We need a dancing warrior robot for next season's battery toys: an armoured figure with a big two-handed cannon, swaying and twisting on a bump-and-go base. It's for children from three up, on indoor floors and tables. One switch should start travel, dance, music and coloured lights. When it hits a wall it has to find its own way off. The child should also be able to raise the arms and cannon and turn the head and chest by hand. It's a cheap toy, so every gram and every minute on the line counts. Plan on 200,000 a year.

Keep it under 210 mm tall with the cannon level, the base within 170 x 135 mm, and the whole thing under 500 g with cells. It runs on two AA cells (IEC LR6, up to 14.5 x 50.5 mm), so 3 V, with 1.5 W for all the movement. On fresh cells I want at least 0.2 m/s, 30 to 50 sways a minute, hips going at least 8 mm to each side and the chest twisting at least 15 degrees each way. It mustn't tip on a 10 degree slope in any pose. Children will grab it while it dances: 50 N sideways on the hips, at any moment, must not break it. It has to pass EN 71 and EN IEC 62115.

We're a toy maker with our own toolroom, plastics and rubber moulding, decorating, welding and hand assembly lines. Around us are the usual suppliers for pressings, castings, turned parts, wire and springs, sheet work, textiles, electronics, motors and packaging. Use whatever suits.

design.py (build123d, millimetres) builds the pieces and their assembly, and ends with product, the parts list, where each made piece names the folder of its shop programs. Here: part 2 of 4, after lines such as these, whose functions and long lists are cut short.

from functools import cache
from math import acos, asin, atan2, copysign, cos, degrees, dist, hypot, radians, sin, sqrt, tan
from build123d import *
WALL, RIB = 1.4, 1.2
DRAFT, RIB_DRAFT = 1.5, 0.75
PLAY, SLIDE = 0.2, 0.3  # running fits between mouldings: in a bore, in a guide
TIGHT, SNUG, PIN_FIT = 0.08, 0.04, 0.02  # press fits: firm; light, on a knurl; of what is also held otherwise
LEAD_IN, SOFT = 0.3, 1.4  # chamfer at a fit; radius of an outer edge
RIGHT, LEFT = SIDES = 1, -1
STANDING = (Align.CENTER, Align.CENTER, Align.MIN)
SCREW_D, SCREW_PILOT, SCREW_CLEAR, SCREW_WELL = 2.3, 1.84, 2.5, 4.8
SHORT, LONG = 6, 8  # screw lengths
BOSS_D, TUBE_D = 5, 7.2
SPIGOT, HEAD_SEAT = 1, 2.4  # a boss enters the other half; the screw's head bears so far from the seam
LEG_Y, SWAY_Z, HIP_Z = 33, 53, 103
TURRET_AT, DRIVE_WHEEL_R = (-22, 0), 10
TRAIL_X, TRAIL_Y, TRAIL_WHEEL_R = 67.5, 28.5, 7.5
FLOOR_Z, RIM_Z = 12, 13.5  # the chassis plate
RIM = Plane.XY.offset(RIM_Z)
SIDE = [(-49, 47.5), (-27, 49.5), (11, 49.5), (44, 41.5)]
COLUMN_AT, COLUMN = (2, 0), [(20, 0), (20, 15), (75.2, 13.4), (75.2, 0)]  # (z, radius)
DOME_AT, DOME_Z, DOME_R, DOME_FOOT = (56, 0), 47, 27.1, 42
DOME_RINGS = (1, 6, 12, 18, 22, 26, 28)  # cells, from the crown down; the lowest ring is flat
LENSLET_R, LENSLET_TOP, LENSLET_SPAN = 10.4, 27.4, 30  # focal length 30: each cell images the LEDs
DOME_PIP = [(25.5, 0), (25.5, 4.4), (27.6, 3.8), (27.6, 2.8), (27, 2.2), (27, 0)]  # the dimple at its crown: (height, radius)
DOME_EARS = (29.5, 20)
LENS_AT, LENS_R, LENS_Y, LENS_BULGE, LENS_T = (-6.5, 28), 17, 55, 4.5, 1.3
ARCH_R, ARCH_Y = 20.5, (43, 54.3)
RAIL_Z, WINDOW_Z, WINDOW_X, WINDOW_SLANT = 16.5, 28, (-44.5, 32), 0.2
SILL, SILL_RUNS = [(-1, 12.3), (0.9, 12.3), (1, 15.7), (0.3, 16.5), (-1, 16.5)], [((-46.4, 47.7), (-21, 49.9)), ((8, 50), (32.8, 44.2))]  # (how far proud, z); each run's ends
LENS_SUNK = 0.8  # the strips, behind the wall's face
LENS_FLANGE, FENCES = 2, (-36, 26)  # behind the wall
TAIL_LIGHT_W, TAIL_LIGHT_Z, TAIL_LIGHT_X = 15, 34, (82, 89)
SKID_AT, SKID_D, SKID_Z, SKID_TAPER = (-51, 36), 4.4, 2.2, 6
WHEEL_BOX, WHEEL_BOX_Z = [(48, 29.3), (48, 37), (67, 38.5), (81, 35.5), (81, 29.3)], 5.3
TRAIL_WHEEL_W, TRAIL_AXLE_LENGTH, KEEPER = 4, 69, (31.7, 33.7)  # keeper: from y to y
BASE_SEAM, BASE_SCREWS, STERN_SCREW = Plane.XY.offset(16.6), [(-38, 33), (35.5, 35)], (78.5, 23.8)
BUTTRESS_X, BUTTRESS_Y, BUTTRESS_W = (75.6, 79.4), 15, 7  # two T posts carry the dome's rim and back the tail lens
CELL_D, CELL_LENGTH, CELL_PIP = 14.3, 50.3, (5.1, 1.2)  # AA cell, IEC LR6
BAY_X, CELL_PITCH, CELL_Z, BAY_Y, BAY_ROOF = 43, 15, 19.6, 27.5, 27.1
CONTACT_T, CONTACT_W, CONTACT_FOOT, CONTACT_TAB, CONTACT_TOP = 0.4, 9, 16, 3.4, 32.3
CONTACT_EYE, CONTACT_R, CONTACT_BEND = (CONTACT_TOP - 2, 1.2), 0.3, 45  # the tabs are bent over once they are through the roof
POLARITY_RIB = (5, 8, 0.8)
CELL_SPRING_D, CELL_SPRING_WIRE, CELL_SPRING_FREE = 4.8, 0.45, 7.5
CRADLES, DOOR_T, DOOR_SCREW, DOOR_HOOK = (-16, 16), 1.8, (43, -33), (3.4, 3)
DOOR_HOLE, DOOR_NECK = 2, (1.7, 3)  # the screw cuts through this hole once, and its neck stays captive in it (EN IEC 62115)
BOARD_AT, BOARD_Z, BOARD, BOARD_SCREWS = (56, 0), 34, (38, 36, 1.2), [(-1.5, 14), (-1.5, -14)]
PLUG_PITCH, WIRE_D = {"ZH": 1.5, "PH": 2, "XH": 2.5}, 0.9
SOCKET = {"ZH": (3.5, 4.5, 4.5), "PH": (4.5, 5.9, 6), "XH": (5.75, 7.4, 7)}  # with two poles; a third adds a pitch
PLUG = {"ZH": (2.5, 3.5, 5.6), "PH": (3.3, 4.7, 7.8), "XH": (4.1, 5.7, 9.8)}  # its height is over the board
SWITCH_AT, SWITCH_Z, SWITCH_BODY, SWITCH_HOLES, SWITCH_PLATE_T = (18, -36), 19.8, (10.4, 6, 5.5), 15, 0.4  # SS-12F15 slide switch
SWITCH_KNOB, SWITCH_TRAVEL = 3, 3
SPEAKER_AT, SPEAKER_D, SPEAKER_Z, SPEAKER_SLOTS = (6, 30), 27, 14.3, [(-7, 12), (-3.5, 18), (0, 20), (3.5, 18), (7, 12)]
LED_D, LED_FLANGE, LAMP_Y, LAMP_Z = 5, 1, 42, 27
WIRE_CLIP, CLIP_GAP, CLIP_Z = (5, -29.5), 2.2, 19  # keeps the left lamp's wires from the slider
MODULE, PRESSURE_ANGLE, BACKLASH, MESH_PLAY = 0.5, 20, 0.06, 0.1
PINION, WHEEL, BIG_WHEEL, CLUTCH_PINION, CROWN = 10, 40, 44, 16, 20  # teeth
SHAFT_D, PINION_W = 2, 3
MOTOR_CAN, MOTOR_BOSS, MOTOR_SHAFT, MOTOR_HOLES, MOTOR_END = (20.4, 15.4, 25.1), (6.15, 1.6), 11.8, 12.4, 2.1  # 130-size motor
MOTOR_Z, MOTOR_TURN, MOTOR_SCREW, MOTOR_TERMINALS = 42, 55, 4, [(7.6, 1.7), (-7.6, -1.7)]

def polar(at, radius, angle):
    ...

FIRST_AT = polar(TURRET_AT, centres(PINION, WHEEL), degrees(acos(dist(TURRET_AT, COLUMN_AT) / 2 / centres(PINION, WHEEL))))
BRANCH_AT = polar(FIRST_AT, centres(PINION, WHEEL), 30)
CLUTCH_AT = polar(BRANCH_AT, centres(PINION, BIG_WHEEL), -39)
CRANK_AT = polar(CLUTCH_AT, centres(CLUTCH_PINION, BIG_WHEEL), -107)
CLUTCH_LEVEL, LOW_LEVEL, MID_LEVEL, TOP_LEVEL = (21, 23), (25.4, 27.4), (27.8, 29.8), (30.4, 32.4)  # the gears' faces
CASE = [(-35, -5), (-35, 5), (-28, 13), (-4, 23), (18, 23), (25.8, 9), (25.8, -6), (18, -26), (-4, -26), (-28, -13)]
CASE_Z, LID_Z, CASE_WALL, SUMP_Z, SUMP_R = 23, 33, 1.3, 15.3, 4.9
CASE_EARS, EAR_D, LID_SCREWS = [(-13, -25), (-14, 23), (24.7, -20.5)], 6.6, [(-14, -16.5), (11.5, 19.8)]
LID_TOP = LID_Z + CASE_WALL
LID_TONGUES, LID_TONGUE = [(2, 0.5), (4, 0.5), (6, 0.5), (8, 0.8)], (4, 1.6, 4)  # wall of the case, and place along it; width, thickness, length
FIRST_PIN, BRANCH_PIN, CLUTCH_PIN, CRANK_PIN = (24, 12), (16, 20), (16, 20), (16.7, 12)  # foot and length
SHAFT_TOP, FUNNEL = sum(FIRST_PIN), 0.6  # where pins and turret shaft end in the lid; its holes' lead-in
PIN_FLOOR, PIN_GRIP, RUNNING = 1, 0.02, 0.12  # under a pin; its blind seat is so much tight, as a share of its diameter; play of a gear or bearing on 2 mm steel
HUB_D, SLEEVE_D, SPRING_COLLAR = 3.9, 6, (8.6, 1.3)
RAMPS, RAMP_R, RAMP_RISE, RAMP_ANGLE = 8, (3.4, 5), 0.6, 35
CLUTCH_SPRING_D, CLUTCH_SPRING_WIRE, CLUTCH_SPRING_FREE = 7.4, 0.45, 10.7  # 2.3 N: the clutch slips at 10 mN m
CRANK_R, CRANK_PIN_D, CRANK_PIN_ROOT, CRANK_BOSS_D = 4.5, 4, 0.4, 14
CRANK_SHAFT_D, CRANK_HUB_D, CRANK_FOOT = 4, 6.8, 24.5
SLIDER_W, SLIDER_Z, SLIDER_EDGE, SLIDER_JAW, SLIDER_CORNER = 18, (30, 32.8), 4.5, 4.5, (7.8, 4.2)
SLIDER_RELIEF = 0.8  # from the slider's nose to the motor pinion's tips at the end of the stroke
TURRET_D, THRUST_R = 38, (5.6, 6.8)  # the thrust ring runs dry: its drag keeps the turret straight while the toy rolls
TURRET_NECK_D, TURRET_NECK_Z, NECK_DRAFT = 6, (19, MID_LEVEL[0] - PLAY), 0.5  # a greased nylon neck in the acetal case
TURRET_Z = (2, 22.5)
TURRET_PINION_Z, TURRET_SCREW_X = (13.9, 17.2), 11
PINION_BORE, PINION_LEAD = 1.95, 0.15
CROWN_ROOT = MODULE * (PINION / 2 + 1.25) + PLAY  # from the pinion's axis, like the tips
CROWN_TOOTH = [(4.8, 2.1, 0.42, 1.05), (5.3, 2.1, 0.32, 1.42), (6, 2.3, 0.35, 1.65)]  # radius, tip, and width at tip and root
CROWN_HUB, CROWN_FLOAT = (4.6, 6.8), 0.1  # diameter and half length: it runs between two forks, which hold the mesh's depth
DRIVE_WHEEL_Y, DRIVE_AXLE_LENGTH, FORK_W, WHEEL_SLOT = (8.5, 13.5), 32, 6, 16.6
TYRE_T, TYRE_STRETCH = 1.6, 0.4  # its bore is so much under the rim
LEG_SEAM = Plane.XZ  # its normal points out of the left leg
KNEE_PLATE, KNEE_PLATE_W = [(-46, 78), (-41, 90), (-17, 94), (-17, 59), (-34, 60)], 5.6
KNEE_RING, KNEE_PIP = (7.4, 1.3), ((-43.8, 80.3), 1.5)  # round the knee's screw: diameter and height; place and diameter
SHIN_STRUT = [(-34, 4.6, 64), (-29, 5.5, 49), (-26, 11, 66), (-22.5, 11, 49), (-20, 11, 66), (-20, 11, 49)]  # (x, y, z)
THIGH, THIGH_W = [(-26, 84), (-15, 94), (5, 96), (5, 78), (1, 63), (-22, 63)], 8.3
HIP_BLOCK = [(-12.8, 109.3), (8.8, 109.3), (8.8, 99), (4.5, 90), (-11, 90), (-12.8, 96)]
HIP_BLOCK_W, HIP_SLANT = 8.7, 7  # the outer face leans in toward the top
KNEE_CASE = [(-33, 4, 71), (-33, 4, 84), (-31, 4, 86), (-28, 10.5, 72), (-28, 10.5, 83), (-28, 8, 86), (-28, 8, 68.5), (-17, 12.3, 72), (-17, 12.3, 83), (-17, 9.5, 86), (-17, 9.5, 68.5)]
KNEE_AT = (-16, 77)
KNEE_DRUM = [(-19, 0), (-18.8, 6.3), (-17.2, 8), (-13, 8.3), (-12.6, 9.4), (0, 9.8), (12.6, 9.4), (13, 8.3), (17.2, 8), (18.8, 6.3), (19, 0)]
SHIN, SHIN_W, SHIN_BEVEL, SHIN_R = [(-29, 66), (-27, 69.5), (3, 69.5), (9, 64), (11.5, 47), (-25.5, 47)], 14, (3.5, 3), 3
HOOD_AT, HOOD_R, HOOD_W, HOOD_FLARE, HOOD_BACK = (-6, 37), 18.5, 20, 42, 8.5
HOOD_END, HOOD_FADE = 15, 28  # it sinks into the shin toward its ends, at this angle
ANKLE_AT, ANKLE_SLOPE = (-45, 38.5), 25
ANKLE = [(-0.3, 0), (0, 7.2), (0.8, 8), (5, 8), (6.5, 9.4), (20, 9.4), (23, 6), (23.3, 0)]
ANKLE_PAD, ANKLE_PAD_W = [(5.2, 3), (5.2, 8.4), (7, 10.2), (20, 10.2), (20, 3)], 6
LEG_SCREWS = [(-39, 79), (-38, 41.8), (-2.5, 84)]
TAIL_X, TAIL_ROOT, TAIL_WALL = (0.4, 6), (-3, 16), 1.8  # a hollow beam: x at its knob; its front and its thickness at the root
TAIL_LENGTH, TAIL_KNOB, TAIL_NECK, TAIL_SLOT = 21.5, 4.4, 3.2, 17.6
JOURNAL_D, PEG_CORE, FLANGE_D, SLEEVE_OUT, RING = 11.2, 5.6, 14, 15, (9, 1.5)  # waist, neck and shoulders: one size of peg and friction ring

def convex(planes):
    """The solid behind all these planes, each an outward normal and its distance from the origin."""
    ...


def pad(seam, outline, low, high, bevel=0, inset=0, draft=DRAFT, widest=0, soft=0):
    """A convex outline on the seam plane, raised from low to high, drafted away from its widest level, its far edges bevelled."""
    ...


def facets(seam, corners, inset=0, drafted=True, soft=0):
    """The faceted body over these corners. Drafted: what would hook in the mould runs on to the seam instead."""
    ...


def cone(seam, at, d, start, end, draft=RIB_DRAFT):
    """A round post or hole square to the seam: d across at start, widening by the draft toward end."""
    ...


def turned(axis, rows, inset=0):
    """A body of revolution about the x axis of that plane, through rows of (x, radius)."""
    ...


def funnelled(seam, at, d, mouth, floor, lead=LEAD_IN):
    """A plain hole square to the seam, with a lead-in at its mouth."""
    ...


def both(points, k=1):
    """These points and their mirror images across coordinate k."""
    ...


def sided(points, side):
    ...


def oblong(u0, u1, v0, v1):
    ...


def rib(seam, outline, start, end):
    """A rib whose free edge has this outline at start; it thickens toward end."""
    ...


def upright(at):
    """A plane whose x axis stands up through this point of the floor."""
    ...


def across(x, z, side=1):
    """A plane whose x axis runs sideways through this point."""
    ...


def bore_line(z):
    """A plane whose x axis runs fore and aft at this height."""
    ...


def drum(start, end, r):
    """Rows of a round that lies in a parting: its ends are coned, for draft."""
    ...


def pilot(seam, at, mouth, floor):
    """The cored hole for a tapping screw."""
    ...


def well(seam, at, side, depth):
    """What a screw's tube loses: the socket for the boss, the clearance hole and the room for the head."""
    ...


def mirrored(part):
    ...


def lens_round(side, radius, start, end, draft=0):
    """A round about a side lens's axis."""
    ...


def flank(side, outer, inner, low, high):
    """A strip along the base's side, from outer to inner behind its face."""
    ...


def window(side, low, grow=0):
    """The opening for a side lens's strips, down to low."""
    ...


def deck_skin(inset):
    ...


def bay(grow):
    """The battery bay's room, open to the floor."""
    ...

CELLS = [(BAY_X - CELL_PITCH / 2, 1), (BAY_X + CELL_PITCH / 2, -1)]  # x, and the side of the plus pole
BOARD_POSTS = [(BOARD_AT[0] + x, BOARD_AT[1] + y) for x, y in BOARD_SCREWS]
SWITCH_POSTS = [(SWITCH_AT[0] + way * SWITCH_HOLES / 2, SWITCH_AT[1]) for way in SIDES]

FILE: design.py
@cache
def make_chassis():
    floor = Plane.XY
    axle_floor, axle_r = TRAIL_WHEEL_R - SHAFT_D / 2, (SHAFT_D + PLAY) / 2
    slot = lambda grow, end: pad(floor, oblong(TRAIL_X - axle_r - grow, TRAIL_X + axle_r + grow, -end, end), axle_floor - grow, RIM_Z + (not grow), draft=-RIB_DRAFT)
    wheel_well = oblong(TRAIL_X - TRAIL_WHEEL_R - SLIDE, TRAIL_X + TRAIL_WHEEL_R + SLIDE, TRAIL_Y - TRAIL_WHEEL_W / 2 - 0.5, TRAIL_Y + TRAIL_WHEEL_W / 2 + 0.6)
    box = lambda side, inset: pad(RIM, sided(WHEEL_BOX, side), WHEEL_BOX_Z - RIM_Z, 0, 1, inset)
    posts = [*((at, LID_Z - WALL, RIM_Z) for at in CASE_EARS), *((at, SWITCH_Z, RIM_Z) for at in SWITCH_POSTS), *((at, BOARD_Z, BAY_ROOF + RIB) for at in BOARD_POSTS)]
    with BuildPart() as chassis:
        with BuildSketch(floor.offset(FLOOR_Z)):
            with BuildLine():
                add(deck_rim())
            make_face()
        extrude(amount=RIM_Z - FLOOR_Z)
        for side in SIDES:  # sills under the windows, and the lower arches
            arch = lens_round(side, ARCH_R, ARCH_Y[0] + WALL, 60)
            add([flank(side, 0.05, WALL, RIM_Z, RAIL_Z) & window(side, RIM_Z - 1, -PLAY),
                 *(facets(RIM, [(x, side * (y + out), z) for x, y in run for out, z in SILL]) for run in SILL_RUNS),
                 arch & pad(RIM, oblong(-40, 30, *sorted((side * (ARCH_Y[0] + WALL + 0.2), side * ARCH_Y[1]))), -10, 0),
                 arch & pad(RIM, oblong(-40, 30, *sorted((side * (SIDE[1][1] - WALL), side * ARCH_Y[1]))), 0, RAIL_Z - RIM_Z, draft=0),
                 *(flank(side, LENS_FLANGE + LENS_T + 0.1, LENS_FLANGE + LENS_T + 0.1 + RIB, RIM_Z, RAIL_Z) & pad(RIM, oblong(x - 3, x + 3, -60, 60), 0, 5, draft=0) for x in FENCES)])
        add([bay(RIB), slot(WALL, TRAIL_Y), *(box(side, 0) for side in SIDES),
             *(cone(floor, at, SKID_D, SKID_Z, FLOOR_Z, SKID_TAPER) for at in both([SKID_AT])),
             *(cone(floor, at, BOSS_D, top, foot) for at, top, foot in posts),
             *(cone(floor, at, TUBE_D, BASE_SEAM.origin.Z, RIM_Z) for at in both([*BASE_SCREWS, STERN_SCREW])), *(web for side in SIDES for web in buttress(side)),
             cone(floor, DOOR_SCREW, BOSS_D, FLOOR_Z + LONG, RIM_Z),
             *(rib(floor, oblong(WIRE_CLIP[0] - WALL, WIRE_CLIP[0] + WALL, WIRE_CLIP[1] + way * CLIP_GAP / 2, WIRE_CLIP[1] + way * (CLIP_GAP / 2 + RIB)), CLIP_Z, RIM_Z) for way in SIDES),
             cone(floor, TURRET_AT, TURRET_D + 4.2, RIM_Z + 3, RIM_Z, 0), cone(floor, SPEAKER_AT, SPEAKER_D + 2.6, RIM_Z + 3, RIM_Z, 0),
             rib(floor, oblong(BOARD_AT[0] + 17, BOARD_AT[0] + 17 + RIB, -3, 3), BOARD_Z, RIM_Z),
             rib(floor, oblong(TAIL_LIGHT_X[0] - 0.2 - RIB, TAIL_LIGHT_X[0] - 0.2, -TAIL_LIGHT_W - 1, TAIL_LIGHT_W + 1), RIM_Z + 3, RIM_Z),
             *(rib(floor, sided(oblong(LENS_AT[0] - 4.2, LENS_AT[0] + 4.2, LAMP_Y, LAMP_Y + RIB), side), LAMP_Z + 2, RIM_Z) for side in SIDES)])
        add([bay(0), slot(0, TRAIL_AXLE_LENGTH / 2 + 1), *(box(side, WALL) for side in SIDES),
             *(lens_round(side, LENS_R + PLAY, 40, 60) & pad(RIM, oblong(-40, 30, *sorted((side * (ARCH_Y[0] + 2 * WALL), side * 62))), -5, 8, widest=-5, draft=-RIB_DRAFT) for side in SIDES),
             *(cone(floor, at, SKID_D - 2 * RIB, SKID_Z + WALL, RIM_Z + 1, SKID_TAPER) for at in both([SKID_AT])),
             *(pilot(floor, at, top, max(foot, top - LONG)) for at, top, foot in posts), *(cone(floor, at, SCREW_CLEAR, LID_Z - WALL - LONG - RIB, FLOOR_Z) for at in CASE_EARS),
             *(hole for at in both([*BASE_SCREWS, STERN_SCREW]) for hole in well(BASE_SEAM, at, -1, 6)),
             pilot(floor, DOOR_SCREW, FLOOR_Z, FLOOR_Z + LONG - 1.1), funnelled(floor, DOOR_SCREW, SCREW_CLEAR, FLOOR_Z, FLOOR_Z + DOOR_NECK[1] - DOOR_T),
             cone(floor, TURRET_AT, TURRET_D + 1.2, FLOOR_Z - 1, RIM_Z + 4),
             cone(floor, SPEAKER_AT, SPEAKER_D + 0.1, SPEAKER_Z, RIM_Z + 4, 0), cone(floor, SPEAKER_AT, SPEAKER_D - 2, RIM_Z, RIM_Z + 4, 0),
             *(pad(floor, sided(wheel_well, side), 0, RIM_Z + 1, draft=0) for side in SIDES),
             *(lamp_notch(side) for side in SIDES),
             pad(floor, oblong(BAY_X - DOOR_HOOK[0] / 2 - SLIDE, BAY_X + DOOR_HOOK[0] / 2 + SLIDE, BAY_Y - 0.6, BAY_Y + 4), RIM_Z, BAY_ROOF + 3, draft=-RIB_DRAFT)], mode=Mode.SUBTRACT)
        near, far, proud = POLARITY_RIB
        add([rib(floor, oblong(x - side * near, x - side * far, side * (BAY_Y - proud), side * (BAY_Y + 0.5)), CONTACT_FOOT, BAY_ROOF + 0.5) for x, side in CELLS])
        with BuildSketch(*[Plane.XZ.offset(y) for y in CRADLES]):  # two cradles for the cells
            with Locations((BAY_X, CELL_Z + 2)):
                Rectangle(2 * CELL_PITCH + RIB, BAY_ROOF - CELL_Z - 1.5, align=(Align.CENTER, Align.MIN))
            with Locations(*[(x, CELL_Z) for x, _ in CELLS]):
                Circle(CELL_D / 2 + 0.1, mode=Mode.SUBTRACT)
        extrude(amount=RIB / 2, both=True)
        with BuildSketch(floor.offset(FLOOR_Z)):
            for x, length in SPEAKER_SLOTS:
                with Locations((SPEAKER_AT[0] + x, SPEAKER_AT[1])):
                    SlotOverall(length, 1.6, rotation=90)
            with Locations(SWITCH_AT):
                Rectangle(SWITCH_KNOB + SWITCH_TRAVEL + 0.6, SWITCH_KNOB + 0.6)
        extrude(amount=RIM_Z - FLOOR_Z, mode=Mode.SUBTRACT)
        with BuildSketch(floor.offset(BAY_ROOF)):
            with Locations(*[(x, side * (BAY_Y - (CONTACT_T + PLAY) / 2)) for x, _ in CELLS for side in SIDES]):
                Rectangle(CONTACT_TAB + PLAY, CONTACT_T + PLAY)
        extrude(amount=WALL, mode=Mode.SUBTRACT)
    return chassis.part


def buttress(side):
    """The webs of a post that reaches up to the dome's rim, and back to the tail lens's flange."""
    (front, rear), web = BUTTRESS_X, (BUTTRESS_Y - RIB / 2, BUTTRESS_Y + RIB / 2)
    outlines = ((oblong(front, front + RIB, BUTTRESS_Y - BUTTRESS_W / 2, BUTTRESS_Y + BUTTRESS_W / 2), DOME_FOOT), (oblong(front + RIB / 2, rear, *web), DOME_FOOT),
                (oblong(front + RIB / 2, TAIL_LIGHT_X[0] - SLIDE, *web), TAIL_LIGHT_Z - 1))
    return [rib(Plane.XY, sided(outline, side), top, RIM_Z) for outline, top in outlines]


def deck_rim():
    """The deck's outline at its rim, laid on z = 0."""
    foot = max(deck_skin(0).faces().filter_by_position(Axis.Z, RIM_Z - 0.01, RIM_Z + 0.01), key=lambda face: face.area)
    return Pos(0, 0, -RIM_Z) * foot.outer_wire()


def lamp_notch(side):
    with BuildPart() as notch:
        with BuildSketch(Plane.XZ.offset(-side * LAMP_Y)):
            with Locations((LENS_AT[0], LAMP_Z + 2)):
                SlotCenterToCenter(4, LED_D + 0.1, rotation=90)
        extrude(amount=2, both=True)
    return notch.part


@cache
def make_left_lens():
    back = SIDE[1][1] - LENS_FLANGE - LENS_T
    with BuildPart() as lens:
        add([flank(-1, LENS_FLANGE, LENS_FLANGE + LENS_T, RIM_Z + 0.1, WINDOW_Z + 2) & window(-1, RIM_Z - 1, 1.5),
             flank(-1, LENS_SUNK, LENS_FLANGE + 0.1, RAIL_Z + 0.1, WINDOW_Z) & window(-1, RIM_Z, -PLAY)])
        add(flank(-1, LENS_FLANGE + 0.1, LENS_FLANGE + 2 * LENS_T, RAIL_Z + LENS_T, WINDOW_Z - LENS_T) & window(-1, RIM_Z, -PLAY - LENS_T), mode=Mode.SUBTRACT)
        for inset, mode in ((0, Mode.ADD), (LENS_T, Mode.SUBTRACT)):
            with BuildSketch(Plane((LENS_AT[0], 0, LENS_AT[1]), x_dir=(0, -1, 0), z_dir=(1, 0, 0))):
                with BuildLine():
                    edge, crown = (LENS_Y - inset, LENS_R - 0.2 - inset), (LENS_Y + LENS_BULGE - inset, 0)
                    Polyline(crown, (back - 2 * inset, 0), (back - 2 * inset, LENS_R - inset), edge)
                    TangentArc(crown, edge, tangent=(0, 1))
                make_face()
            revolve(axis=Axis((LENS_AT[0], 0, LENS_AT[1]), (0, 1, 0)), mode=mode)
    return lens.part


@cache
def make_right_lens():
    return mirrored(make_left_lens())


@cache
def make_tail_lens():
    back, face = TAIL_LIGHT_X
    outline = oblong(-TAIL_LIGHT_W, TAIL_LIGHT_W, RIM_Z + 0.1, TAIL_LIGHT_Z - PLAY)
    with BuildPart() as lens:
        with BuildSketch(Plane.YZ.offset(back)):  # flange behind the stern
            with Locations((0, (RIM_Z + 0.1 + TAIL_LIGHT_Z - PLAY) / 2)):
                Rectangle(2 * TAIL_LIGHT_W + 2.8, TAIL_LIGHT_Z - PLAY - RIM_Z - 0.1)
        extrude(amount=LENS_T)
        add(pad(Plane.YZ, outline, back, face, 1.5))
        add(pad(Plane.YZ, outline, back, face, 1.5, LENS_T), mode=Mode.SUBTRACT)
    return lens.part


@cache
def make_dome():
    """A honeycomb of convex lenslets, over a faceted skirt, throws the LEDs' light as coloured spots."""
    step, height = 90 / len(DOME_RINGS), DOME_Z - DOME_FOOT
    rings = [*enumerate(DOME_RINGS), (len(DOME_RINGS) - 2 / step, DOME_RINGS[-1])]
    facing = [[Vector(*polar((0, 0), sin(radians(k * step)), 360 * (i + round(k) % 2 / 2) / count), cos(radians(k * step))) for i in range(count)] for k, count in rings]
    cells, skirt = sum(facing[:-2], []), sum(facing[-2:], [])
    ears = [(x - DOME_AT[0], y) for x, y in both([DOME_EARS])]
    with BuildPart() as dome:
        add(convex([*((n, DOME_R - LENS_T / 2) for n in cells), *((n, DOME_R) for n in skirt), (Vector(0, 0, -1), height)]))
        add([Solid.make_sphere(LENSLET_R, Plane(n * (LENSLET_TOP - LENSLET_R), z_dir=n), angle1=90 - LENSLET_SPAN) for n in cells[1:]])
        add(turned(upright((0, 0)), DOME_PIP))
        with BuildSketch(Plane.XY.offset(-height)):
            Circle(DOME_R + 0.7)
            for at in ears:
                SlotCenterPoint((at[0] * 0.85, at[1] * 0.85), at, EAR_D)
            with Locations(*ears):
                Circle(SCREW_CLEAR / 2, mode=Mode.SUBTRACT)
        extrude(amount=LENS_T)
        with BuildSketch(Plane.XZ):
            with BuildLine():
                inner = DOME_R - LENS_T
                arc = CenterArc((0, 0), inner, 2, 88)
                Polyline(arc @ 1, (0, -height), (inner + 0.2, -height), arc @ 0)
            make_face()
        revolve(axis=Axis.Z, mode=Mode.SUBTRACT)
    return dome.part


@cache
def make_battery_door():
    width, reach = DOOR_HOOK
    with BuildPart() as door:
        with BuildSketch(Plane.XY.offset(FLOOR_Z - DOOR_T)):
            with Locations((BAY_X, -RIB / 2)):
                RectangleRounded(2 * (CELL_PITCH + RIB), 2 * BAY_Y + RIB, 1.5)
            SlotCenterPoint((DOOR_SCREW[0], -BAY_Y), DOOR_SCREW, 8)
            with Locations(DOOR_SCREW):
                Circle(DOOR_HOLE / 2, mode=Mode.SUBTRACT)
        extrude(amount=DOOR_T)
        with BuildSketch(Plane.YZ.offset(BAY_X)):
            Polygon((BAY_Y - 2 * reach, FLOOR_Z), (BAY_Y, FLOOR_Z), (BAY_Y, RIM_Z + 0.05), (BAY_Y + reach - LEAD_IN, RIM_Z + 0.05), (BAY_Y + reach, RIM_Z + LEAD_IN),
                    (BAY_Y + reach, RIM_Z + DOOR_T), (BAY_Y - WALL, RIM_Z + DOOR_T), align=None)
        extrude(amount=width / 2, both=True)
    return door.part


def road_wheel(d, width, flange=0, fit=-TIGHT):
    """A dished wheel for a 2 mm axle, along z from its closed face."""
    with BuildPart() as wheel:
        with BuildSketch(Plane.XZ):
            rim = [(d / 2 + flange, 0), (d / 2 + flange, 1), (d / 2, 1)] if flange else [(d / 2 - LEAD_IN, 0), (d / 2 - 0.08, LEAD_IN)]
            bore = (SHAFT_D + fit) / 2
            Polygon((bore + LEAD_IN, 0), *rim, (d / 2 - 0.06 * bool(flange), width - LEAD_IN), (d / 2 - LEAD_IN, width), (d / 2 - RIB - 0.1, width), (d / 2 - RIB - 0.2, WALL),
                    (2.4, WALL), (2.3, width), (bore + LEAD_IN, width), (bore, width - LEAD_IN), (bore, LEAD_IN), align=None)
        revolve(axis=Axis.Z)
    return wheel.part


@cache
def make_trailing_wheel():
    return road_wheel(2 * TRAIL_WHEEL_R, TRAIL_WHEEL_W)


def rod(d, length):
    """Steel wire along z from 0, its ends chamfered."""
    with BuildPart() as wire:
        Cylinder(d / 2, length, align=STANDING)
        chamfer(wire.edges().filter_by(GeomType.CIRCLE), d / 10)
    return wire.part


@cache
def make_trailing_axle():
    return rod(SHAFT_D, TRAIL_AXLE_LENGTH)


# ================================================================ Gears
def toothed(count):
    """The outline of a spur gear, one tooth on +x."""
    pitch = MODULE * count / 2
    base = pitch * cos(radians(PRESSURE_ANGLE))
    roll = lambda r: degrees(sqrt((r / base) ** 2 - 1) - acos(base / r)) if r > base else 0
    half = lambda r: 90 / count - degrees(BACKLASH / 2 / pitch) + roll(pitch) - roll(r)
    radii = (pitch - 1.25 * MODULE, pitch, pitch + MODULE)
    flanks = [[polar((0, 0), r, 360 * k / count + way * half(r)) for r in radii[::-way]] for k in range(count) for way in (-1, 1)]
    edges = [edge for flank_, following in zip(flanks, flanks[1:] + flanks[:1]) for edge in (Edge.make_three_point_arc(*flank_), Edge.make_line(flank_[-1], following[0]))]
    return Face(Wire(edges))


def spur(count, low, high):
    with BuildPart() as gear:
        with BuildSketch(Plane.XY.offset(low)):
            add(toothed(count))
        extrude(amount=high - low)
    return gear.part


def hub(d, low, high):
    return cone(Plane.XY, (0, 0), d, low, high, 0)


def bore(d, low, high):
    """A hole along z with a lead-in at its lower mouth."""
    return turned(upright((0, 0)), [(low - 1, 0), (low - 1, d / 2 + 0.1), (low, d / 2 + 0.1), (low + LEAD_IN, d / 2), (high + 1, d / 2), (high + 1, 0)])


@cache
def make_motor_pinion():
    low, high = MOTOR_Z - MOTOR_SHAFT, LID_Z + 1.5
    with BuildPart() as pinion:
        add(spur(PINION, low, high))
        add(bore(SHAFT_D - SNUG, low, high), mode=Mode.SUBTRACT)
    return pinion.part


def cluster(level, foot):
    """A wheel with a pinion under it, loose on its pin."""
    top, neck = LID_Z - PLAY, foot + PINION_W
    with BuildPart() as gear:
        add([spur(WHEEL, *level), spur(PINION, foot, neck), hub(HUB_D, level[1], top)])
        if level[0] - neck > 0.1:
            add(cone(Plane.XY, (0, 0), MODULE * (PINION + 2) + 0.2, neck, level[0]))
        add(bore(SHAFT_D + RUNNING, foot, top), mode=Mode.SUBTRACT)
    return gear.part


@cache
def make_first_gear():
    return cluster(TOP_LEVEL, LOW_LEVEL[1])


@cache
def make_branch_gear():
    return cluster(MID_LEVEL, CLUTCH_LEVEL[0])


@cache
def make_turret_gear():
    with BuildPart() as gear:
        add([spur(WHEEL, *MID_LEVEL), hub(HUB_D, MID_LEVEL[1], LID_Z - PLAY)])
        add(bore(SHAFT_D - TIGHT, MID_LEVEL[0], LID_Z), mode=Mode.SUBTRACT)
    return gear.part


def ramps(foot, way, turn):
    """The clutch's face teeth, standing on that level."""
    pitch, run = 360 / RAMPS, RAMP_RISE / tan(radians(RAMP_ANGLE)) / (sum(RAMP_R) / 2)
    spans = ((pitch / 4 + degrees(run) / 2 - 0.6, foot), (pitch / 4 - degrees(run) / 2 - 0.6, foot + way * RAMP_RISE))
    return [facets(Plane.XY.offset(foot), [(*polar((0, 0), r, turn + k * pitch + end * half), z) for r in RAMP_R for half, z in spans for end in SIDES]) for k in range(RAMPS)]


@cache
def make_clutch_wheel():
    with BuildPart() as wheel:
        add([spur(BIG_WHEEL, *CLUTCH_LEVEL), *ramps(CLUTCH_LEVEL[1], 1, 0)])
        add(bore(SLEEVE_D + PLAY, *CLUTCH_LEVEL), mode=Mode.SUBTRACT)
    return wheel.part


@cache
def make_clutch_pinion():
    """Its sleeve carries wheel, spring and collar, and reaches down over the pin's boss."""
    face, foot, teeth = CLUTCH_LEVEL[1] + RAMP_RISE, SUMP_Z + 0.1, (LOW_LEVEL[0] - 0.4, LOW_LEVEL[1] + 0.1)
    with BuildPart() as pinion:
        add([hub(SLEEVE_D, foot, face), hub(2 * RAMP_R[1] + 0.4, face, teeth[0]), spur(CLUTCH_PINION, *teeth), hub(HUB_D, teeth[1], LID_Z - PLAY), *ramps(face, -1, 180 / RAMPS)])
        add([hub(HUB_D + SLIDE, foot, CLUTCH_LEVEL[0]), bore(SHAFT_D + RUNNING, CLUTCH_LEVEL[0], LID_Z)], mode=Mode.SUBTRACT)
    return pinion.part


@cache
def make_spring_collar():
    with BuildPart() as collar:
        Cylinder(SPRING_COLLAR[0] / 2, SPRING_COLLAR[1], align=STANDING)
        Hole((SLEEVE_D - TIGHT) / 2)
    return collar.part


def coil(d, wire, length):
    with BuildPart() as spring:
        with BuildSketch():
            Circle(d / 2)
            Circle(d / 2 - wire, mode=Mode.SUBTRACT)
        extrude(amount=length)
    return spring.part


CLUTCH_SPRING_Z = SUMP_Z + 0.1 + SPRING_COLLAR[1]
CLUTCH_SPRING_FITTED = CLUTCH_LEVEL[0] - CLUTCH_SPRING_Z


@cache
def make_clutch_spring():
    return coil(CLUTCH_SPRING_D, CLUTCH_SPRING_WIRE, CLUTCH_SPRING_FITTED)


@cache
def make_crank_gear():
    top = SLIDER_Z[0] - 0.1
    with BuildPart() as crank:
        add([spur(BIG_WHEEL, *LOW_LEVEL), hub(CRANK_BOSS_D, LOW_LEVEL[1], top), cone(Plane.XY, (CRANK_R, 0), CRANK_PIN_D, top, SLIDER_Z[1] - PLAY, 0)])
        root, tip = crank.edges().filter_by(GeomType.CIRCLE).filter_by(lambda edge: abs(2 * edge.radius - CRANK_PIN_D) < 1e-6 and edge.center().Z > LOW_LEVEL[1]).sort_by(Axis.Z)
        fillet([root, tip], CRANK_PIN_ROOT)
        add(hub(CRANK_BOSS_D - 2 * WALL, LOW_LEVEL[0], top - 2), mode=Mode.SUBTRACT)  # cored from below
        add(hub(CRANK_HUB_D, CRANK_FOOT, top))
        add(funnelled(Plane.XY, (0, 0), CRANK_SHAFT_D + RUNNING, CRANK_FOOT, sum(CRANK_PIN) + PLAY), mode=Mode.SUBTRACT)  # blind, to keep its pin in
    return crank.part


@cache
def make_sway_slider():
    """Its origin lies over the crank's axis at mid stroke. A window takes the left leg's tail."""
    tail, half = (sum(TAIL_X) / 2 - CRANK_AT[0], -LEG_Y - CRANK_AT[1]), SLIDER_W / 2
    front, rear, (run, rise) = (CRANK_PIN_D + SLIDE) / 2 + SLIDER_EDGE, tail[1] - TAIL_KNOB / 2 - SLIDER_JAW, SLIDER_CORNER
    pinion = COLUMN_AT[0] - CRANK_AT[0], COLUMN_AT[1] - CRANK_AT[1] - CRANK_R
    with BuildPart() as slider:
        with BuildSketch(Plane.XY.offset(SLIDER_Z[0])) as plan:
            Polygon((-half, rear), (half, rear), (half, front - rise), (half - run, front), (run - half, front), (-half, front - rise), align=None)
            with Locations(tail):
                Rectangle(TAIL_X[1] - TAIL_X[0] + 4 * SLIDE, TAIL_KNOB + SLIDE, mode=Mode.SUBTRACT)
            with Locations(pinion):
                Circle(MODULE * (PINION / 2 + 1) + SLIDER_RELIEF, mode=Mode.SUBTRACT)
            fillet(plan.vertices(), 0.5)
            SlotCenterToCenter(2 * CRANK_R + PLAY, CRANK_PIN_D + SLIDE, mode=Mode.SUBTRACT)
        extrude(amount=SLIDER_Z[1] - SLIDER_Z[0])
        under, top = (slider.faces().sort_by(Axis.Z)[k].inner_wires().sort_by(Axis.Y) for k in (0, -1))
        chamfer(under[-1].edges() + top[0].edges(), LEAD_IN)  # the crank pin comes from below, the tail from above
    return slider.part

# ================================================================ Gearbox
GEAR_PINS = [  # place, diameter, its boss's diameter, foot, the seat under the gear
    (FIRST_AT, SHAFT_D, HUB_D, FIRST_PIN[0], LOW_LEVEL[1] - 0.1), (BRANCH_AT, SHAFT_D, HUB_D, BRANCH_PIN[0], CLUTCH_LEVEL[0] - 0.1),
    (CLUTCH_AT, SHAFT_D, HUB_D, CLUTCH_PIN[0], CLUTCH_LEVEL[0] - 0.1), (CRANK_AT, CRANK_SHAFT_D, CRANK_HUB_D, CRANK_PIN[0], CRANK_FOOT - 0.1)]


def case_plan():
    """The gearbox's rim with its ears."""
    with BuildSketch() as plan:
        Polygon(*CASE[::-1], align=None)
        for at in CASE_EARS:
            SlotCenterPoint((at[0] * 0.9, at[1] * 0.9), at, EAR_D)
        with Locations(*CASE_EARS):
            Circle(SCREW_CLEAR / 2, mode=Mode.SUBTRACT)
    return plan.sketch


@cache
def make_gearbox_case():
    rim, floor = Plane.XY.offset(LID_Z), Plane.XY
    big = MODULE * (BIG_WHEEL / 2 + 1) + 0.4

    def tub(inset):
        grow, sunk = CASE_WALL - inset, CLUTCH_LEVEL[0] - RAMP_RISE - PLAY
        return [pad(rim, CASE, CASE_Z - LID_Z, 0, inset=inset, draft=RIB_DRAFT), cone(floor, CLUTCH_AT, 2 * (big + grow), sunk - grow, CASE_Z + 2),
                cone(floor, BRANCH_AT, 2 * (3.5 + grow), sunk - grow, CASE_Z + 2), cone(floor, CLUTCH_AT, 2 * (SUMP_R + grow), SUMP_Z - grow, CASE_Z)]

    with BuildPart() as case:
        with BuildSketch(rim):
            add(case_plan())
        extrude(amount=-WALL)
        add(tub(0))
        add(tub(CASE_WALL), mode=Mode.SUBTRACT)
        add([*(cone(floor, TURRET_AT, TURRET_NECK_D + 3, end, CASE_Z + 0.5) for end in TURRET_NECK_Z), *(cone(floor, at, BOSS_D, LID_Z, CASE_Z + 1) for at in LID_SCREWS),
             *(cone(floor, at, boss, seat, foot - PIN_FLOOR, 0) for at, _, boss, foot, seat in GEAR_PINS),
             rib(floor, oblong(CRANK_AT[0] - RIB / 2, CRANK_AT[0] + RIB / 2, CASE[-2][1] + 1, CRANK_AT[1]), CRANK_PIN[0] + 1, CASE_Z + 1)])
        add([cone(floor, TURRET_AT, TURRET_NECK_D + PLAY, *TURRET_NECK_Z[::-1], NECK_DRAFT), funnelled(floor, TURRET_AT, TURRET_NECK_D, TURRET_NECK_Z[0], CASE_Z, FUNNEL - 0.1),
             *(pilot(floor, at, LID_Z, CASE_Z + CASE_WALL) for at in LID_SCREWS), *(funnelled(floor, at, d * (1 - PIN_GRIP), seat, foot) for at, d, _, foot, seat in GEAR_PINS),
             pad(floor, oblong(CRANK_AT[0] - (SLIDER_W + SLIDE) / 2, CRANK_AT[0] + (SLIDER_W + SLIDE) / 2, -30, -22), SLIDER_Z[0] - 0.05, LID_Z + 1, draft=0)], mode=Mode.SUBTRACT)
    return case.part


MOTOR_SCREWS = [polar(COLUMN_AT, way * MOTOR_HOLES / 2, MOTOR_TURN) for way in SIDES]


def lid_tongue(wall, place):
    """It enters the case along that wall before the pins meet the lid."""
    (width, thickness, length), start, end = LID_TONGUE, Vector(*CASE[wall], LID_Z), Vector(*CASE[wall + 1], LID_Z)
    face = -CASE_WALL - PLAY / 2
    return pad(Plane(start + (end - start) * place, x_dir=end - start), oblong(-width / 2, width / 2, face - thickness, face), -length, 0, (LEAD_IN, 1))


@cache
def make_gearbox_lid():
    pins = [FIRST_AT, BRANCH_AT, CLUTCH_AT]
    with BuildPart() as lid:
        with BuildSketch(Plane.XY.offset(LID_Z)):
            add(case_plan())
            with Locations(*LID_SCREWS):
                Circle(SCREW_CLEAR / 2, mode=Mode.SUBTRACT)
        extrude(amount=CASE_WALL)
        add([cone(Plane.XY, TURRET_AT, BOSS_D, SHAFT_TOP, LID_TOP), *(cone(Plane.XY, at, BOSS_D + 0.4, SHAFT_TOP + PLAY + PIN_FLOOR, LID_TOP) for at in pins),
             *(lid_tongue(*tongue) for tongue in LID_TONGUES)])
        for inset, start, mode in ((0, LID_TOP, Mode.ADD), (CASE_WALL, LID_Z, Mode.SUBTRACT)):  # the motor's pedestal
            with BuildSketch(Plane.XY.offset(start)):
                with Locations(COLUMN_AT):
                    SlotOverall(MOTOR_HOLES + 8.2 - 2 * inset, 9.8 - 2 * inset, rotation=MOTOR_TURN)
            extrude(amount=MOTOR_Z - inset - start, taper=RIB_DRAFT, mode=mode)
        with BuildSketch(Plane.XY.offset(MOTOR_Z)):
            with Locations(COLUMN_AT):
                Circle((MOTOR_BOSS[0] + 0.1) / 2)
            with Locations(*MOTOR_SCREWS):
                Circle(1.1)
        extrude(amount=-CASE_WALL, mode=Mode.SUBTRACT)
        add([funnelled(Plane.XY, TURRET_AT, SHAFT_D + RUNNING, LID_Z, SHAFT_TOP, FUNNEL), *(funnelled(Plane.XY, at, SHAFT_D + RUNNING / 2, LID_Z, SHAFT_TOP + PLAY, FUNNEL) for at in pins)], mode=Mode.SUBTRACT)
        with BuildSketch(Plane.XY.offset(LID_Z)):  # guides for the slider
            with Locations(*[(CRANK_AT[0] + way * (SLIDER_W + SLIDE + RIB) / 2, -16) for way in SIDES]):
                Rectangle(RIB, 12)
        extrude(amount=SLIDER_Z[0] - LID_Z)
    return lid.part


# ================================================================ Bump-and-go turret, about its axis
def axle_forks(y, thickness=WALL):
    """A pair of ribs across the drive axle, their inner faces y from the middle."""
    return [sided(oblong(-FORK_W / 2, FORK_W / 2, y, y + thickness), side) for side in SIDES]


TURRET_SEAM = Plane.XY.offset(TURRET_Z[0] + 4.6)
TURRET_SCREWS = [(way * TURRET_SCREW_X, 0) for way in SIDES]


@cache
def make_turret():
    """Its neck rises from a well, into which the gearbox's sleeve reaches."""
    r, (foot, top), floor = TURRET_D / 2, TURRET_Z, Plane.XY
    ceiling, mouth, under = top - WALL, TURRET_SEAM.origin.Z - SPIGOT, TURRET_PINION_Z[1] + 0.1
    neck, sunk, end = TURRET_NECK_D / 2, under + WALL, TURRET_NECK_Z[1]
    inner, outer = CROWN_HUB[1] + CROWN_FLOAT, DRIVE_WHEEL_Y[1] + PLAY
    with BuildPart() as turret:
        with BuildSketch(Plane.XZ):
            Polygon((0, under), (THRUST_R[1] - 0.1, under), (THRUST_R[1], ceiling), (r - WALL - 0.35, ceiling), (r - WALL, foot), (r - 0.6, foot), (r, foot + 1), (r - 0.35, top - 0.6), (r - 1, top),
                    (THRUST_R[1], top), (THRUST_R[1], CASE_Z), (THRUST_R[0], CASE_Z), (THRUST_R[0] - 0.1, sunk), (neck + (end - sunk) * tan(radians(NECK_DRAFT)), sunk),
                    (neck + 0.003, end - LEAD_IN), (neck - LEAD_IN, end), (0, end), align=None)
        revolve(axis=Axis.Z)
        add([*(cone(floor, at, BOSS_D, mouth, ceiling) for at in TURRET_SCREWS), *(rib(floor, fork, under, ceiling) for fork in axle_forks(THRUST_R[0] + 0.2)),
             *(rib(floor, fork, DRIVE_WHEEL_R - 1, ceiling) for fork in (*axle_forks(inner, RIB), *axle_forks(outer)))])
        add([cone(floor, (0, 0), SHAFT_D + RUNNING, under, LID_Z, NECK_DRAFT), *(pilot(floor, at, mouth, ceiling) for at in TURRET_SCREWS)], mode=Mode.SUBTRACT)
        for play, length in ((PLAY, DRIVE_WHEEL_Y[1] + 2.4), (2 * SLIDE, DRIVE_WHEEL_Y[0])):  # the axle bears in the outer forks and passes the inner ones
            with BuildSketch(Plane.XZ):
                with Locations((0, DRIVE_WHEEL_R - 1 - PLAY / 2)):
                    SlotCenterToCenter(2, SHAFT_D + play, rotation=90)
            extrude(amount=length, both=True, mode=Mode.SUBTRACT)
    return turret.part


@cache
def make_turret_cover():
    foot, floor, (inner, outer) = TURRET_Z[0], Plane.XY, DRIVE_WHEEL_Y
    with BuildPart() as cover:
        with BuildSketch(floor.offset(foot)):
            Circle(TURRET_D / 2 - WALL - PLAY)
            with Locations(*both([(0, (inner + outer) / 2)])):
                RectangleRounded(WHEEL_SLOT, outer - inner + 4 * SLIDE, 0.6, mode=Mode.SUBTRACT)
        extrude(amount=WALL)
        add([*(cone(floor, at, TUBE_D, TURRET_SEAM.origin.Z, foot + 1) for at in TURRET_SCREWS),
             *(rib(floor, fork, DRIVE_WHEEL_R - SHAFT_D / 2 - 0.15, foot + 1) for fork in axle_forks(outer + 2 * SLIDE + PLAY, RIB))])
        add([hole for at in TURRET_SCREWS for hole in well(TURRET_SEAM, at, -1, 6)], mode=Mode.SUBTRACT)
    return cover.part


@cache
def make_turret_shaft():
    return rod(SHAFT_D, SHAFT_TOP - TURRET_PINION_Z[0])


@cache
def make_drive_axle():
    return rod(SHAFT_D, DRIVE_AXLE_LENGTH)


@cache
def make_turret_pinion():
    with BuildPart() as pinion:
        add(spur(PINION, 0, TURRET_PINION_Z[1] - TURRET_PINION_Z[0]))
        with Locations((0, 0, TURRET_PINION_Z[1] - TURRET_PINION_Z[0])):
            CounterSinkHole(PINION_BORE / 2, PINION_BORE / 2 + PINION_LEAD, counter_sink_angle=90)
    return pinion.part


@cache
def make_crown_gear():
    """Along z from the turret's axis; its teeth look at the pinion."""
    root, (d, end) = CROWN_ROOT, CROWN_HUB
    with BuildPart() as tooth:
        for r, tip, narrow, wide in CROWN_TOOTH:
            with BuildSketch(Plane.YZ.offset(r)):
                Polygon((-narrow / 2, tip), (narrow / 2, tip), (wide / 2, root), (-wide / 2, root), align=None)
        loft(ruled=True)
    with BuildPart() as crown:
        add([hub(2 * CROWN_TOOTH[-1][0] + 0.4, root, root + WALL), hub(d, root, end), cone(Plane.XY, (0, 0), d, -end, root)])
        with PolarLocations(0, CROWN):
            add(tooth.part)
        add([bore(SHAFT_D - TIGHT, 0, end), cone(Plane.XY, (0, 0), SHAFT_D + PLAY + 0.1, 0, -end)], mode=Mode.SUBTRACT)
    return crown.part


TYRE_SEAT = (2 * (DRIVE_WHEEL_R - TYRE_T) + TYRE_STRETCH, DRIVE_WHEEL_Y[1] - DRIVE_WHEEL_Y[0], 0.8)  # diameter, width, flange


@cache
def make_drive_wheel():
    return road_wheel(*TYRE_SEAT)


@cache
def make_idler_wheel():
    """It runs loose on the axle, so the turret swings without scrubbing its tyres."""
    return road_wheel(*TYRE_SEAT, fit=RUNNING)


@cache
def make_tyre():
    with BuildPart() as tyre:
        with BuildSketch(Plane.XY.offset(1)):
            Circle(DRIVE_WHEEL_R)
            Circle(DRIVE_WHEEL_R - TYRE_T, mode=Mode.SUBTRACT)
        extrude(amount=DRIVE_WHEEL_Y[1] - DRIVE_WHEEL_Y[0] - 1.2)
        fillet(tyre.edges().filter_by(GeomType.CIRCLE).group_by(SortBy.RADIUS)[-1], 0.5)
    return tyre.part


# ================================================================ Electrics
def contact_outline(cells):
    """A battery contact in the flat, x along the bay's end and y up: a pad behind each cell, each with a tab through the roof."""
    span = (cells - 1) * CELL_PITCH / 2
    tabs = [point for x in ([span, -span][:cells]) for point in ((x + CONTACT_TAB / 2, BAY_ROOF), (x + CONTACT_TAB / 2, CONTACT_TOP - 1), (x + CONTACT_TAB / 4, CONTACT_TOP),
                                                               (x - CONTACT_TAB / 4, CONTACT_TOP), (x - CONTACT_TAB / 2, CONTACT_TOP - 1), (x - CONTACT_TAB / 2, BAY_ROOF))]
    edge = span + CONTACT_W / 2
    return [(-edge, CONTACT_FOOT), (edge, CONTACT_FOOT), (edge, BAY_ROOF), *tabs, (-edge, BAY_ROOF)]


def flat_contact(cells):
    with BuildPart() as plate:
        with BuildSketch() as flat:
            Polygon(*contact_outline(cells), align=None)
            fillet(flat.vertices(), CONTACT_R)
            if cells == 1:
                with Locations((0, CONTACT_EYE[0])):
                    Circle(CONTACT_EYE[1] / 2, mode=Mode.SUBTRACT)
        extrude(amount=CONTACT_T)
    return plate.part


CONTACT_FOLD = Axis((0, BAY_ROOF + RIB + 0.1, -CONTACT_T), (-1, 0, 0))
CONTACT_ALLOWANCE = radians(CONTACT_BEND) * 1.5 * CONTACT_T
ON_TAB = Pos(CONTACT_FOLD.position) * Rot(-CONTACT_BEND, 0, 0) * Pos(-CONTACT_FOLD.position) * Pos(0, -CONTACT_ALLOWANCE)


def contact(cells):
    """A contact as fitted, its tabs bent over the bay's roof."""
    blank, fold = flat_contact(cells), Plane.ZX.offset(CONTACT_FOLD.position.Y)
    with BuildPart() as tabs:
        add(blank)
        split(bisect_by=fold.offset(CONTACT_ALLOWANCE), keep=Keep.TOP)
    with BuildPart() as plate:
        add(blank)
        split(bisect_by=fold, keep=Keep.BOTTOM)
        revolve(plate.faces().group_by(Axis.Y)[-1], CONTACT_FOLD, CONTACT_BEND)
        add(ON_TAB * tabs.part)
    return plate.part


@cache
def make_end_contact():
    return contact(1)


@cache
def make_bridge_contact():
    return contact(2)


CELL_SPRING_FITTED = 2 * (BAY_Y - CONTACT_T) - CELL_LENGTH


@cache
def make_cell_spring():
    return coil(CELL_SPRING_D, CELL_SPRING_WIRE, CELL_SPRING_FITTED)


@cache
def make_board():
    with BuildPart() as board:
        with BuildSketch():
            RectangleRounded(*BOARD[:2], 3)
            with Locations(*BOARD_SCREWS):
                Circle(SCREW_CLEAR / 2, mode=Mode.SUBTRACT)
        extrude(amount=BOARD[2])
    return board.part


# ================================================================ Bought parts
@cache
def make_cell():
    body = CELL_LENGTH - CELL_PIP[1]
    with BuildPart() as cell:
        Cylinder(CELL_D / 2, body, align=STANDING)
        fillet(cell.edges().filter_by(GeomType.CIRCLE), 0.45)
        with Locations((0, 0, body)):
            Cylinder(CELL_PIP[0] / 2, CELL_PIP[1], align=STANDING)
    return cell.part


@cache
def make_motor():
    """Its face is on z = 0 and its shaft points down."""
    with BuildPart() as motor:
        with BuildSketch():
            Circle(MOTOR_CAN[0] / 2)
            Rectangle(*MOTOR_CAN[:2], mode=Mode.INTERSECT)
        extrude(amount=MOTOR_CAN[2])
        add(hub(MOTOR_BOSS[0], -MOTOR_BOSS[1], MOTOR_CAN[2] + MOTOR_END))
        with Locations(*[(*at, MOTOR_CAN[2]) for at in MOTOR_TERMINALS]):
            Box(0.4, 1.8, 3, align=STANDING)
        add([hub(SHAFT_D + 0.1, -MOTOR_BOSS[1], MOTOR_CAN[2]), *(cone(Plane.XY, (way * MOTOR_HOLES / 2, 0), 2, 0, 3.5, 0) for way in SIDES), hub(12.1, 3.9, 20.1)], mode=Mode.SUBTRACT)
    return motor.part


@cache
def make_rotor():
    with BuildPart() as rotor:
        add([hub(SHAFT_D, -MOTOR_SHAFT, MOTOR_CAN[2] - 0.1), hub(11.8, 4, 20)])
    return rotor.part


@cache
def make_switch():
    """Its plate lies on z = 0, and the knob points down."""
    with BuildPart() as switch:
        with BuildSketch():
            Rectangle(SWITCH_HOLES + 4.5, SWITCH_BODY[1])
            with GridLocations(SWITCH_HOLES, 0, 2, 1):
                Circle(SCREW_CLEAR / 2, mode=Mode.SUBTRACT)
        extrude(amount=SWITCH_PLATE_T)
        Box(*SWITCH_BODY, align=STANDING)
        with Locations((0, 0, SWITCH_BODY[2])), GridLocations(3, 0, 3, 1):
            Box(0.5, 1.6, 3, align=STANDING)
        Box(SWITCH_KNOB + SWITCH_TRAVEL, SWITCH_KNOB + 0.1, 1, align=STANDING, mode=Mode.SUBTRACT)
        with Locations((0, 0, 1)):
            Box(SWITCH_KNOB + SWITCH_TRAVEL + 2.4, SWITCH_KNOB + 1.3, 2.1, align=STANDING, mode=Mode.SUBTRACT)
    return switch.part


@cache
def make_switch_knob():
    with BuildPart() as knob:
        with Locations((0, 0, FLOOR_Z - 1.5 - SWITCH_Z)):
            Box(SWITCH_KNOB, SWITCH_KNOB, SWITCH_Z - FLOOR_Z + 3, align=STANDING)
        with Locations((0, 0, 1.05)):
            Box(SWITCH_KNOB + 2, SWITCH_KNOB + 1.2, 2, align=STANDING)
    return knob.part


@cache
def make_speaker():
    r = SPEAKER_D / 2
    return turned(upright((0, 0)), [(1.4, 0), (0.4, r - 2), (0, r - 1.5), (0, r), (1.8, r), (2.8, 7.5), (5, 7.5), (5, 0)])


@cache
def make_led():
    with BuildPart() as led:
        Cylinder(2.9, LED_FLANGE, align=STANDING)
        Cylinder(LED_D / 2, 6.1, align=STANDING)
        with Locations((0, 0, 6.1)):
            Sphere(LED_D / 2)
    return led.part


@cache
def make_side_led():
    with BuildPart() as led:
        add(make_led())
        with Locations((0, 0, -4)), GridLocations(2.54, 0, 2, 1):
            Box(0.5, 0.5, 4, align=STANDING)
    return led.part


@cache
def make_socket(series, poles):
    outer, inner, wider = SOCKET[series], PLUG[series], (poles - 2) * PLUG_PITCH[series]
    with BuildPart() as socket:
        Box(outer[0], outer[1] + wider, outer[2], align=STANDING)
        with Locations((0, 0, 1.4)):
            Box(inner[0] - PIN_FIT, inner[1] + wider - PIN_FIT, inner[2], align=STANDING, mode=Mode.SUBTRACT)
            Box(outer[0] / 2, 1.2, inner[2], align=(Align.MAX, Align.CENTER, Align.MIN), mode=Mode.SUBTRACT)  # keyway
    return socket.part


@cache
def make_plug(series, poles):
    outer, inner, wider = SOCKET[series], PLUG[series], (poles - 2) * PLUG_PITCH[series]
    with BuildPart() as plug:
        with Locations((0, 0, 1.4)):
            Box(inner[0], inner[1] + wider, inner[2] - 1.4, align=STANDING)
            Box(outer[0] / 2, 1, inner[2] - 1.4, align=(Align.MAX, Align.CENTER, Align.MIN))
    return plug.part


@cache
def make_tapping_screw(length):
    with BuildPart() as screw:
        with BuildSketch(Plane.XZ):
            Polygon((0, -length), (0.25, -length), (SCREW_D / 2, 0.8 * SCREW_D - length), (SCREW_D / 2, 0), (2.2, 0), (2.2, 1.1), (1.9, 1.6), (1.45, 1.9), (0, 1.9), align=None)
        revolve(axis=Axis.Z)
        with BuildSketch(Plane.XY.offset(1.9)):
            Rectangle(2.4, 0.55)
            Rectangle(0.55, 2.4)
        extrude(amount=-1, mode=Mode.SUBTRACT)
    return screw.part


@cache
def make_door_screw():
    """Under its head the shank is left at the wire's size, with no thread."""
    d, length = DOOR_NECK
    with BuildPart() as screw:
        add(make_tapping_screw(LONG))
        add(hub(BOSS_D, -length, 0) - hub(d, -length, 0), mode=Mode.SUBTRACT)
    return screw.part


@cache
def make_motor_screw():
    with BuildPart() as screw:
        add([hub(2, -MOTOR_SCREW, 0), hub(4, 0, 1.6)])
        fillet(screw.edges().sort_by(Axis.Z)[-1], 0.7)
    return screw.part


@cache
def make_pin(d, length):
    return rod(d, length)


@cache
def make_friction_ring():
    with BuildPart() as ring:
        Torus((RING[0] + RING[1]) / 2, RING[1] / 2)
    return ring.part


# ================================================================ Legs
def hip_face(z):
    """How far out the hip block's slanted face lies at that height."""
    return HIP_BLOCK_W + (HIP_Z - z) * tan(radians(HIP_SLANT))


@cache
def leg_skin(inset):
    ankle_axis = Plane((ANKLE_AT[0], 0, ANKLE_AT[1]), x_dir=(cos(radians(ANKLE_SLOPE)), 0, sin(radians(ANKLE_SLOPE))), z_dir=(0, -1, 0))
    fade = lambda z: HOOD_END + (z - SHIN[-1][1]) * tan(radians(HOOD_FADE))
    with BuildPart() as hood:  # the calf's guard over the wheel arch
        add(cone(LEG_SEAM, HOOD_AT, 2 * (HOOD_R + WALL + 0.6), HOOD_W - 2 * inset, SHIN_W - 6, HOOD_FLARE))
        add(facets(LEG_SEAM, [(x, y, z) for x, z in SHIN for y in (1, -fade(z))], inset + 0.3, soft=SHIN_R), mode=Mode.INTERSECT)
    with BuildPart() as leg:
        add([pad(LEG_SEAM, SHIN, -SHIN_W, SHIN_W, SHIN_BEVEL, inset, soft=SHIN_R), hood.part])
        add(cone(LEG_SEAM, HOOD_AT, 2 * (HOOD_R + inset), HOOD_BACK - inset, 2 * HOOD_W, DRAFT), mode=Mode.SUBTRACT)
        add([pad(LEG_SEAM, KNEE_PLATE, -KNEE_PLATE_W, KNEE_PLATE_W, 1.8, inset, soft=SOFT), pad(LEG_SEAM, THIGH, -THIGH_W, THIGH_W, 0, inset, soft=SHIN_R),
             facets(LEG_SEAM, [(x, y, z) for x, z in HIP_BLOCK for y in (HIP_BLOCK_W, -hip_face(z))], inset), *(facets(LEG_SEAM, both(corners), inset, soft=SOFT) for corners in (KNEE_CASE, SHIN_STRUT)),
             turned(across(*KNEE_AT), KNEE_DRUM, inset), turned(ankle_axis, ANKLE, inset), pad(ankle_axis, ANKLE_PAD, -ANKLE_PAD_W, ANKLE_PAD_W, 1.5, inset)])
        if not inset:
            add([cone(LEG_SEAM, LEG_SCREWS[0], KNEE_RING[0], -KNEE_PLATE_W - KNEE_RING[1], 1 - KNEE_PLATE_W, 10), *(cone(LEG_SEAM, *KNEE_PIP, side * KNEE_PLATE_W, side * 3, 5) for side in SIDES)])
    return leg.part


def sway_tail(side):
    """Half of the beam that hangs from the left leg into the slider: a channel, open to the seam."""
    knob_z, (front, thickness), rear = SWAY_Z - TAIL_LENGTH, TAIL_ROOT, TAIL_X[1]
    beam = both([*((x, thickness / 2, SHIN[-1][1] + 1) for x in (front, rear)), *((x, TAIL_NECK / 2, knob_z) for x in TAIL_X)])
    with BuildPart() as tail:
        add(facets(LEG_SEAM, beam))
        add(facets(LEG_SEAM, beam, TAIL_WALL) & pad(LEG_SEAM, oblong(front, rear, knob_z + TAIL_KNOB, SHIN[-1][1]), -SHIN_W, SHIN_W), mode=Mode.SUBTRACT)
        add(turned(bore_line(knob_z), drum(TAIL_X[0] - PLAY, rear + PLAY, TAIL_KNOB / 2)))
        split(bisect_by=LEG_SEAM, keep=Keep.TOP if side > 0 else Keep.BOTTOM)
    return tail.part
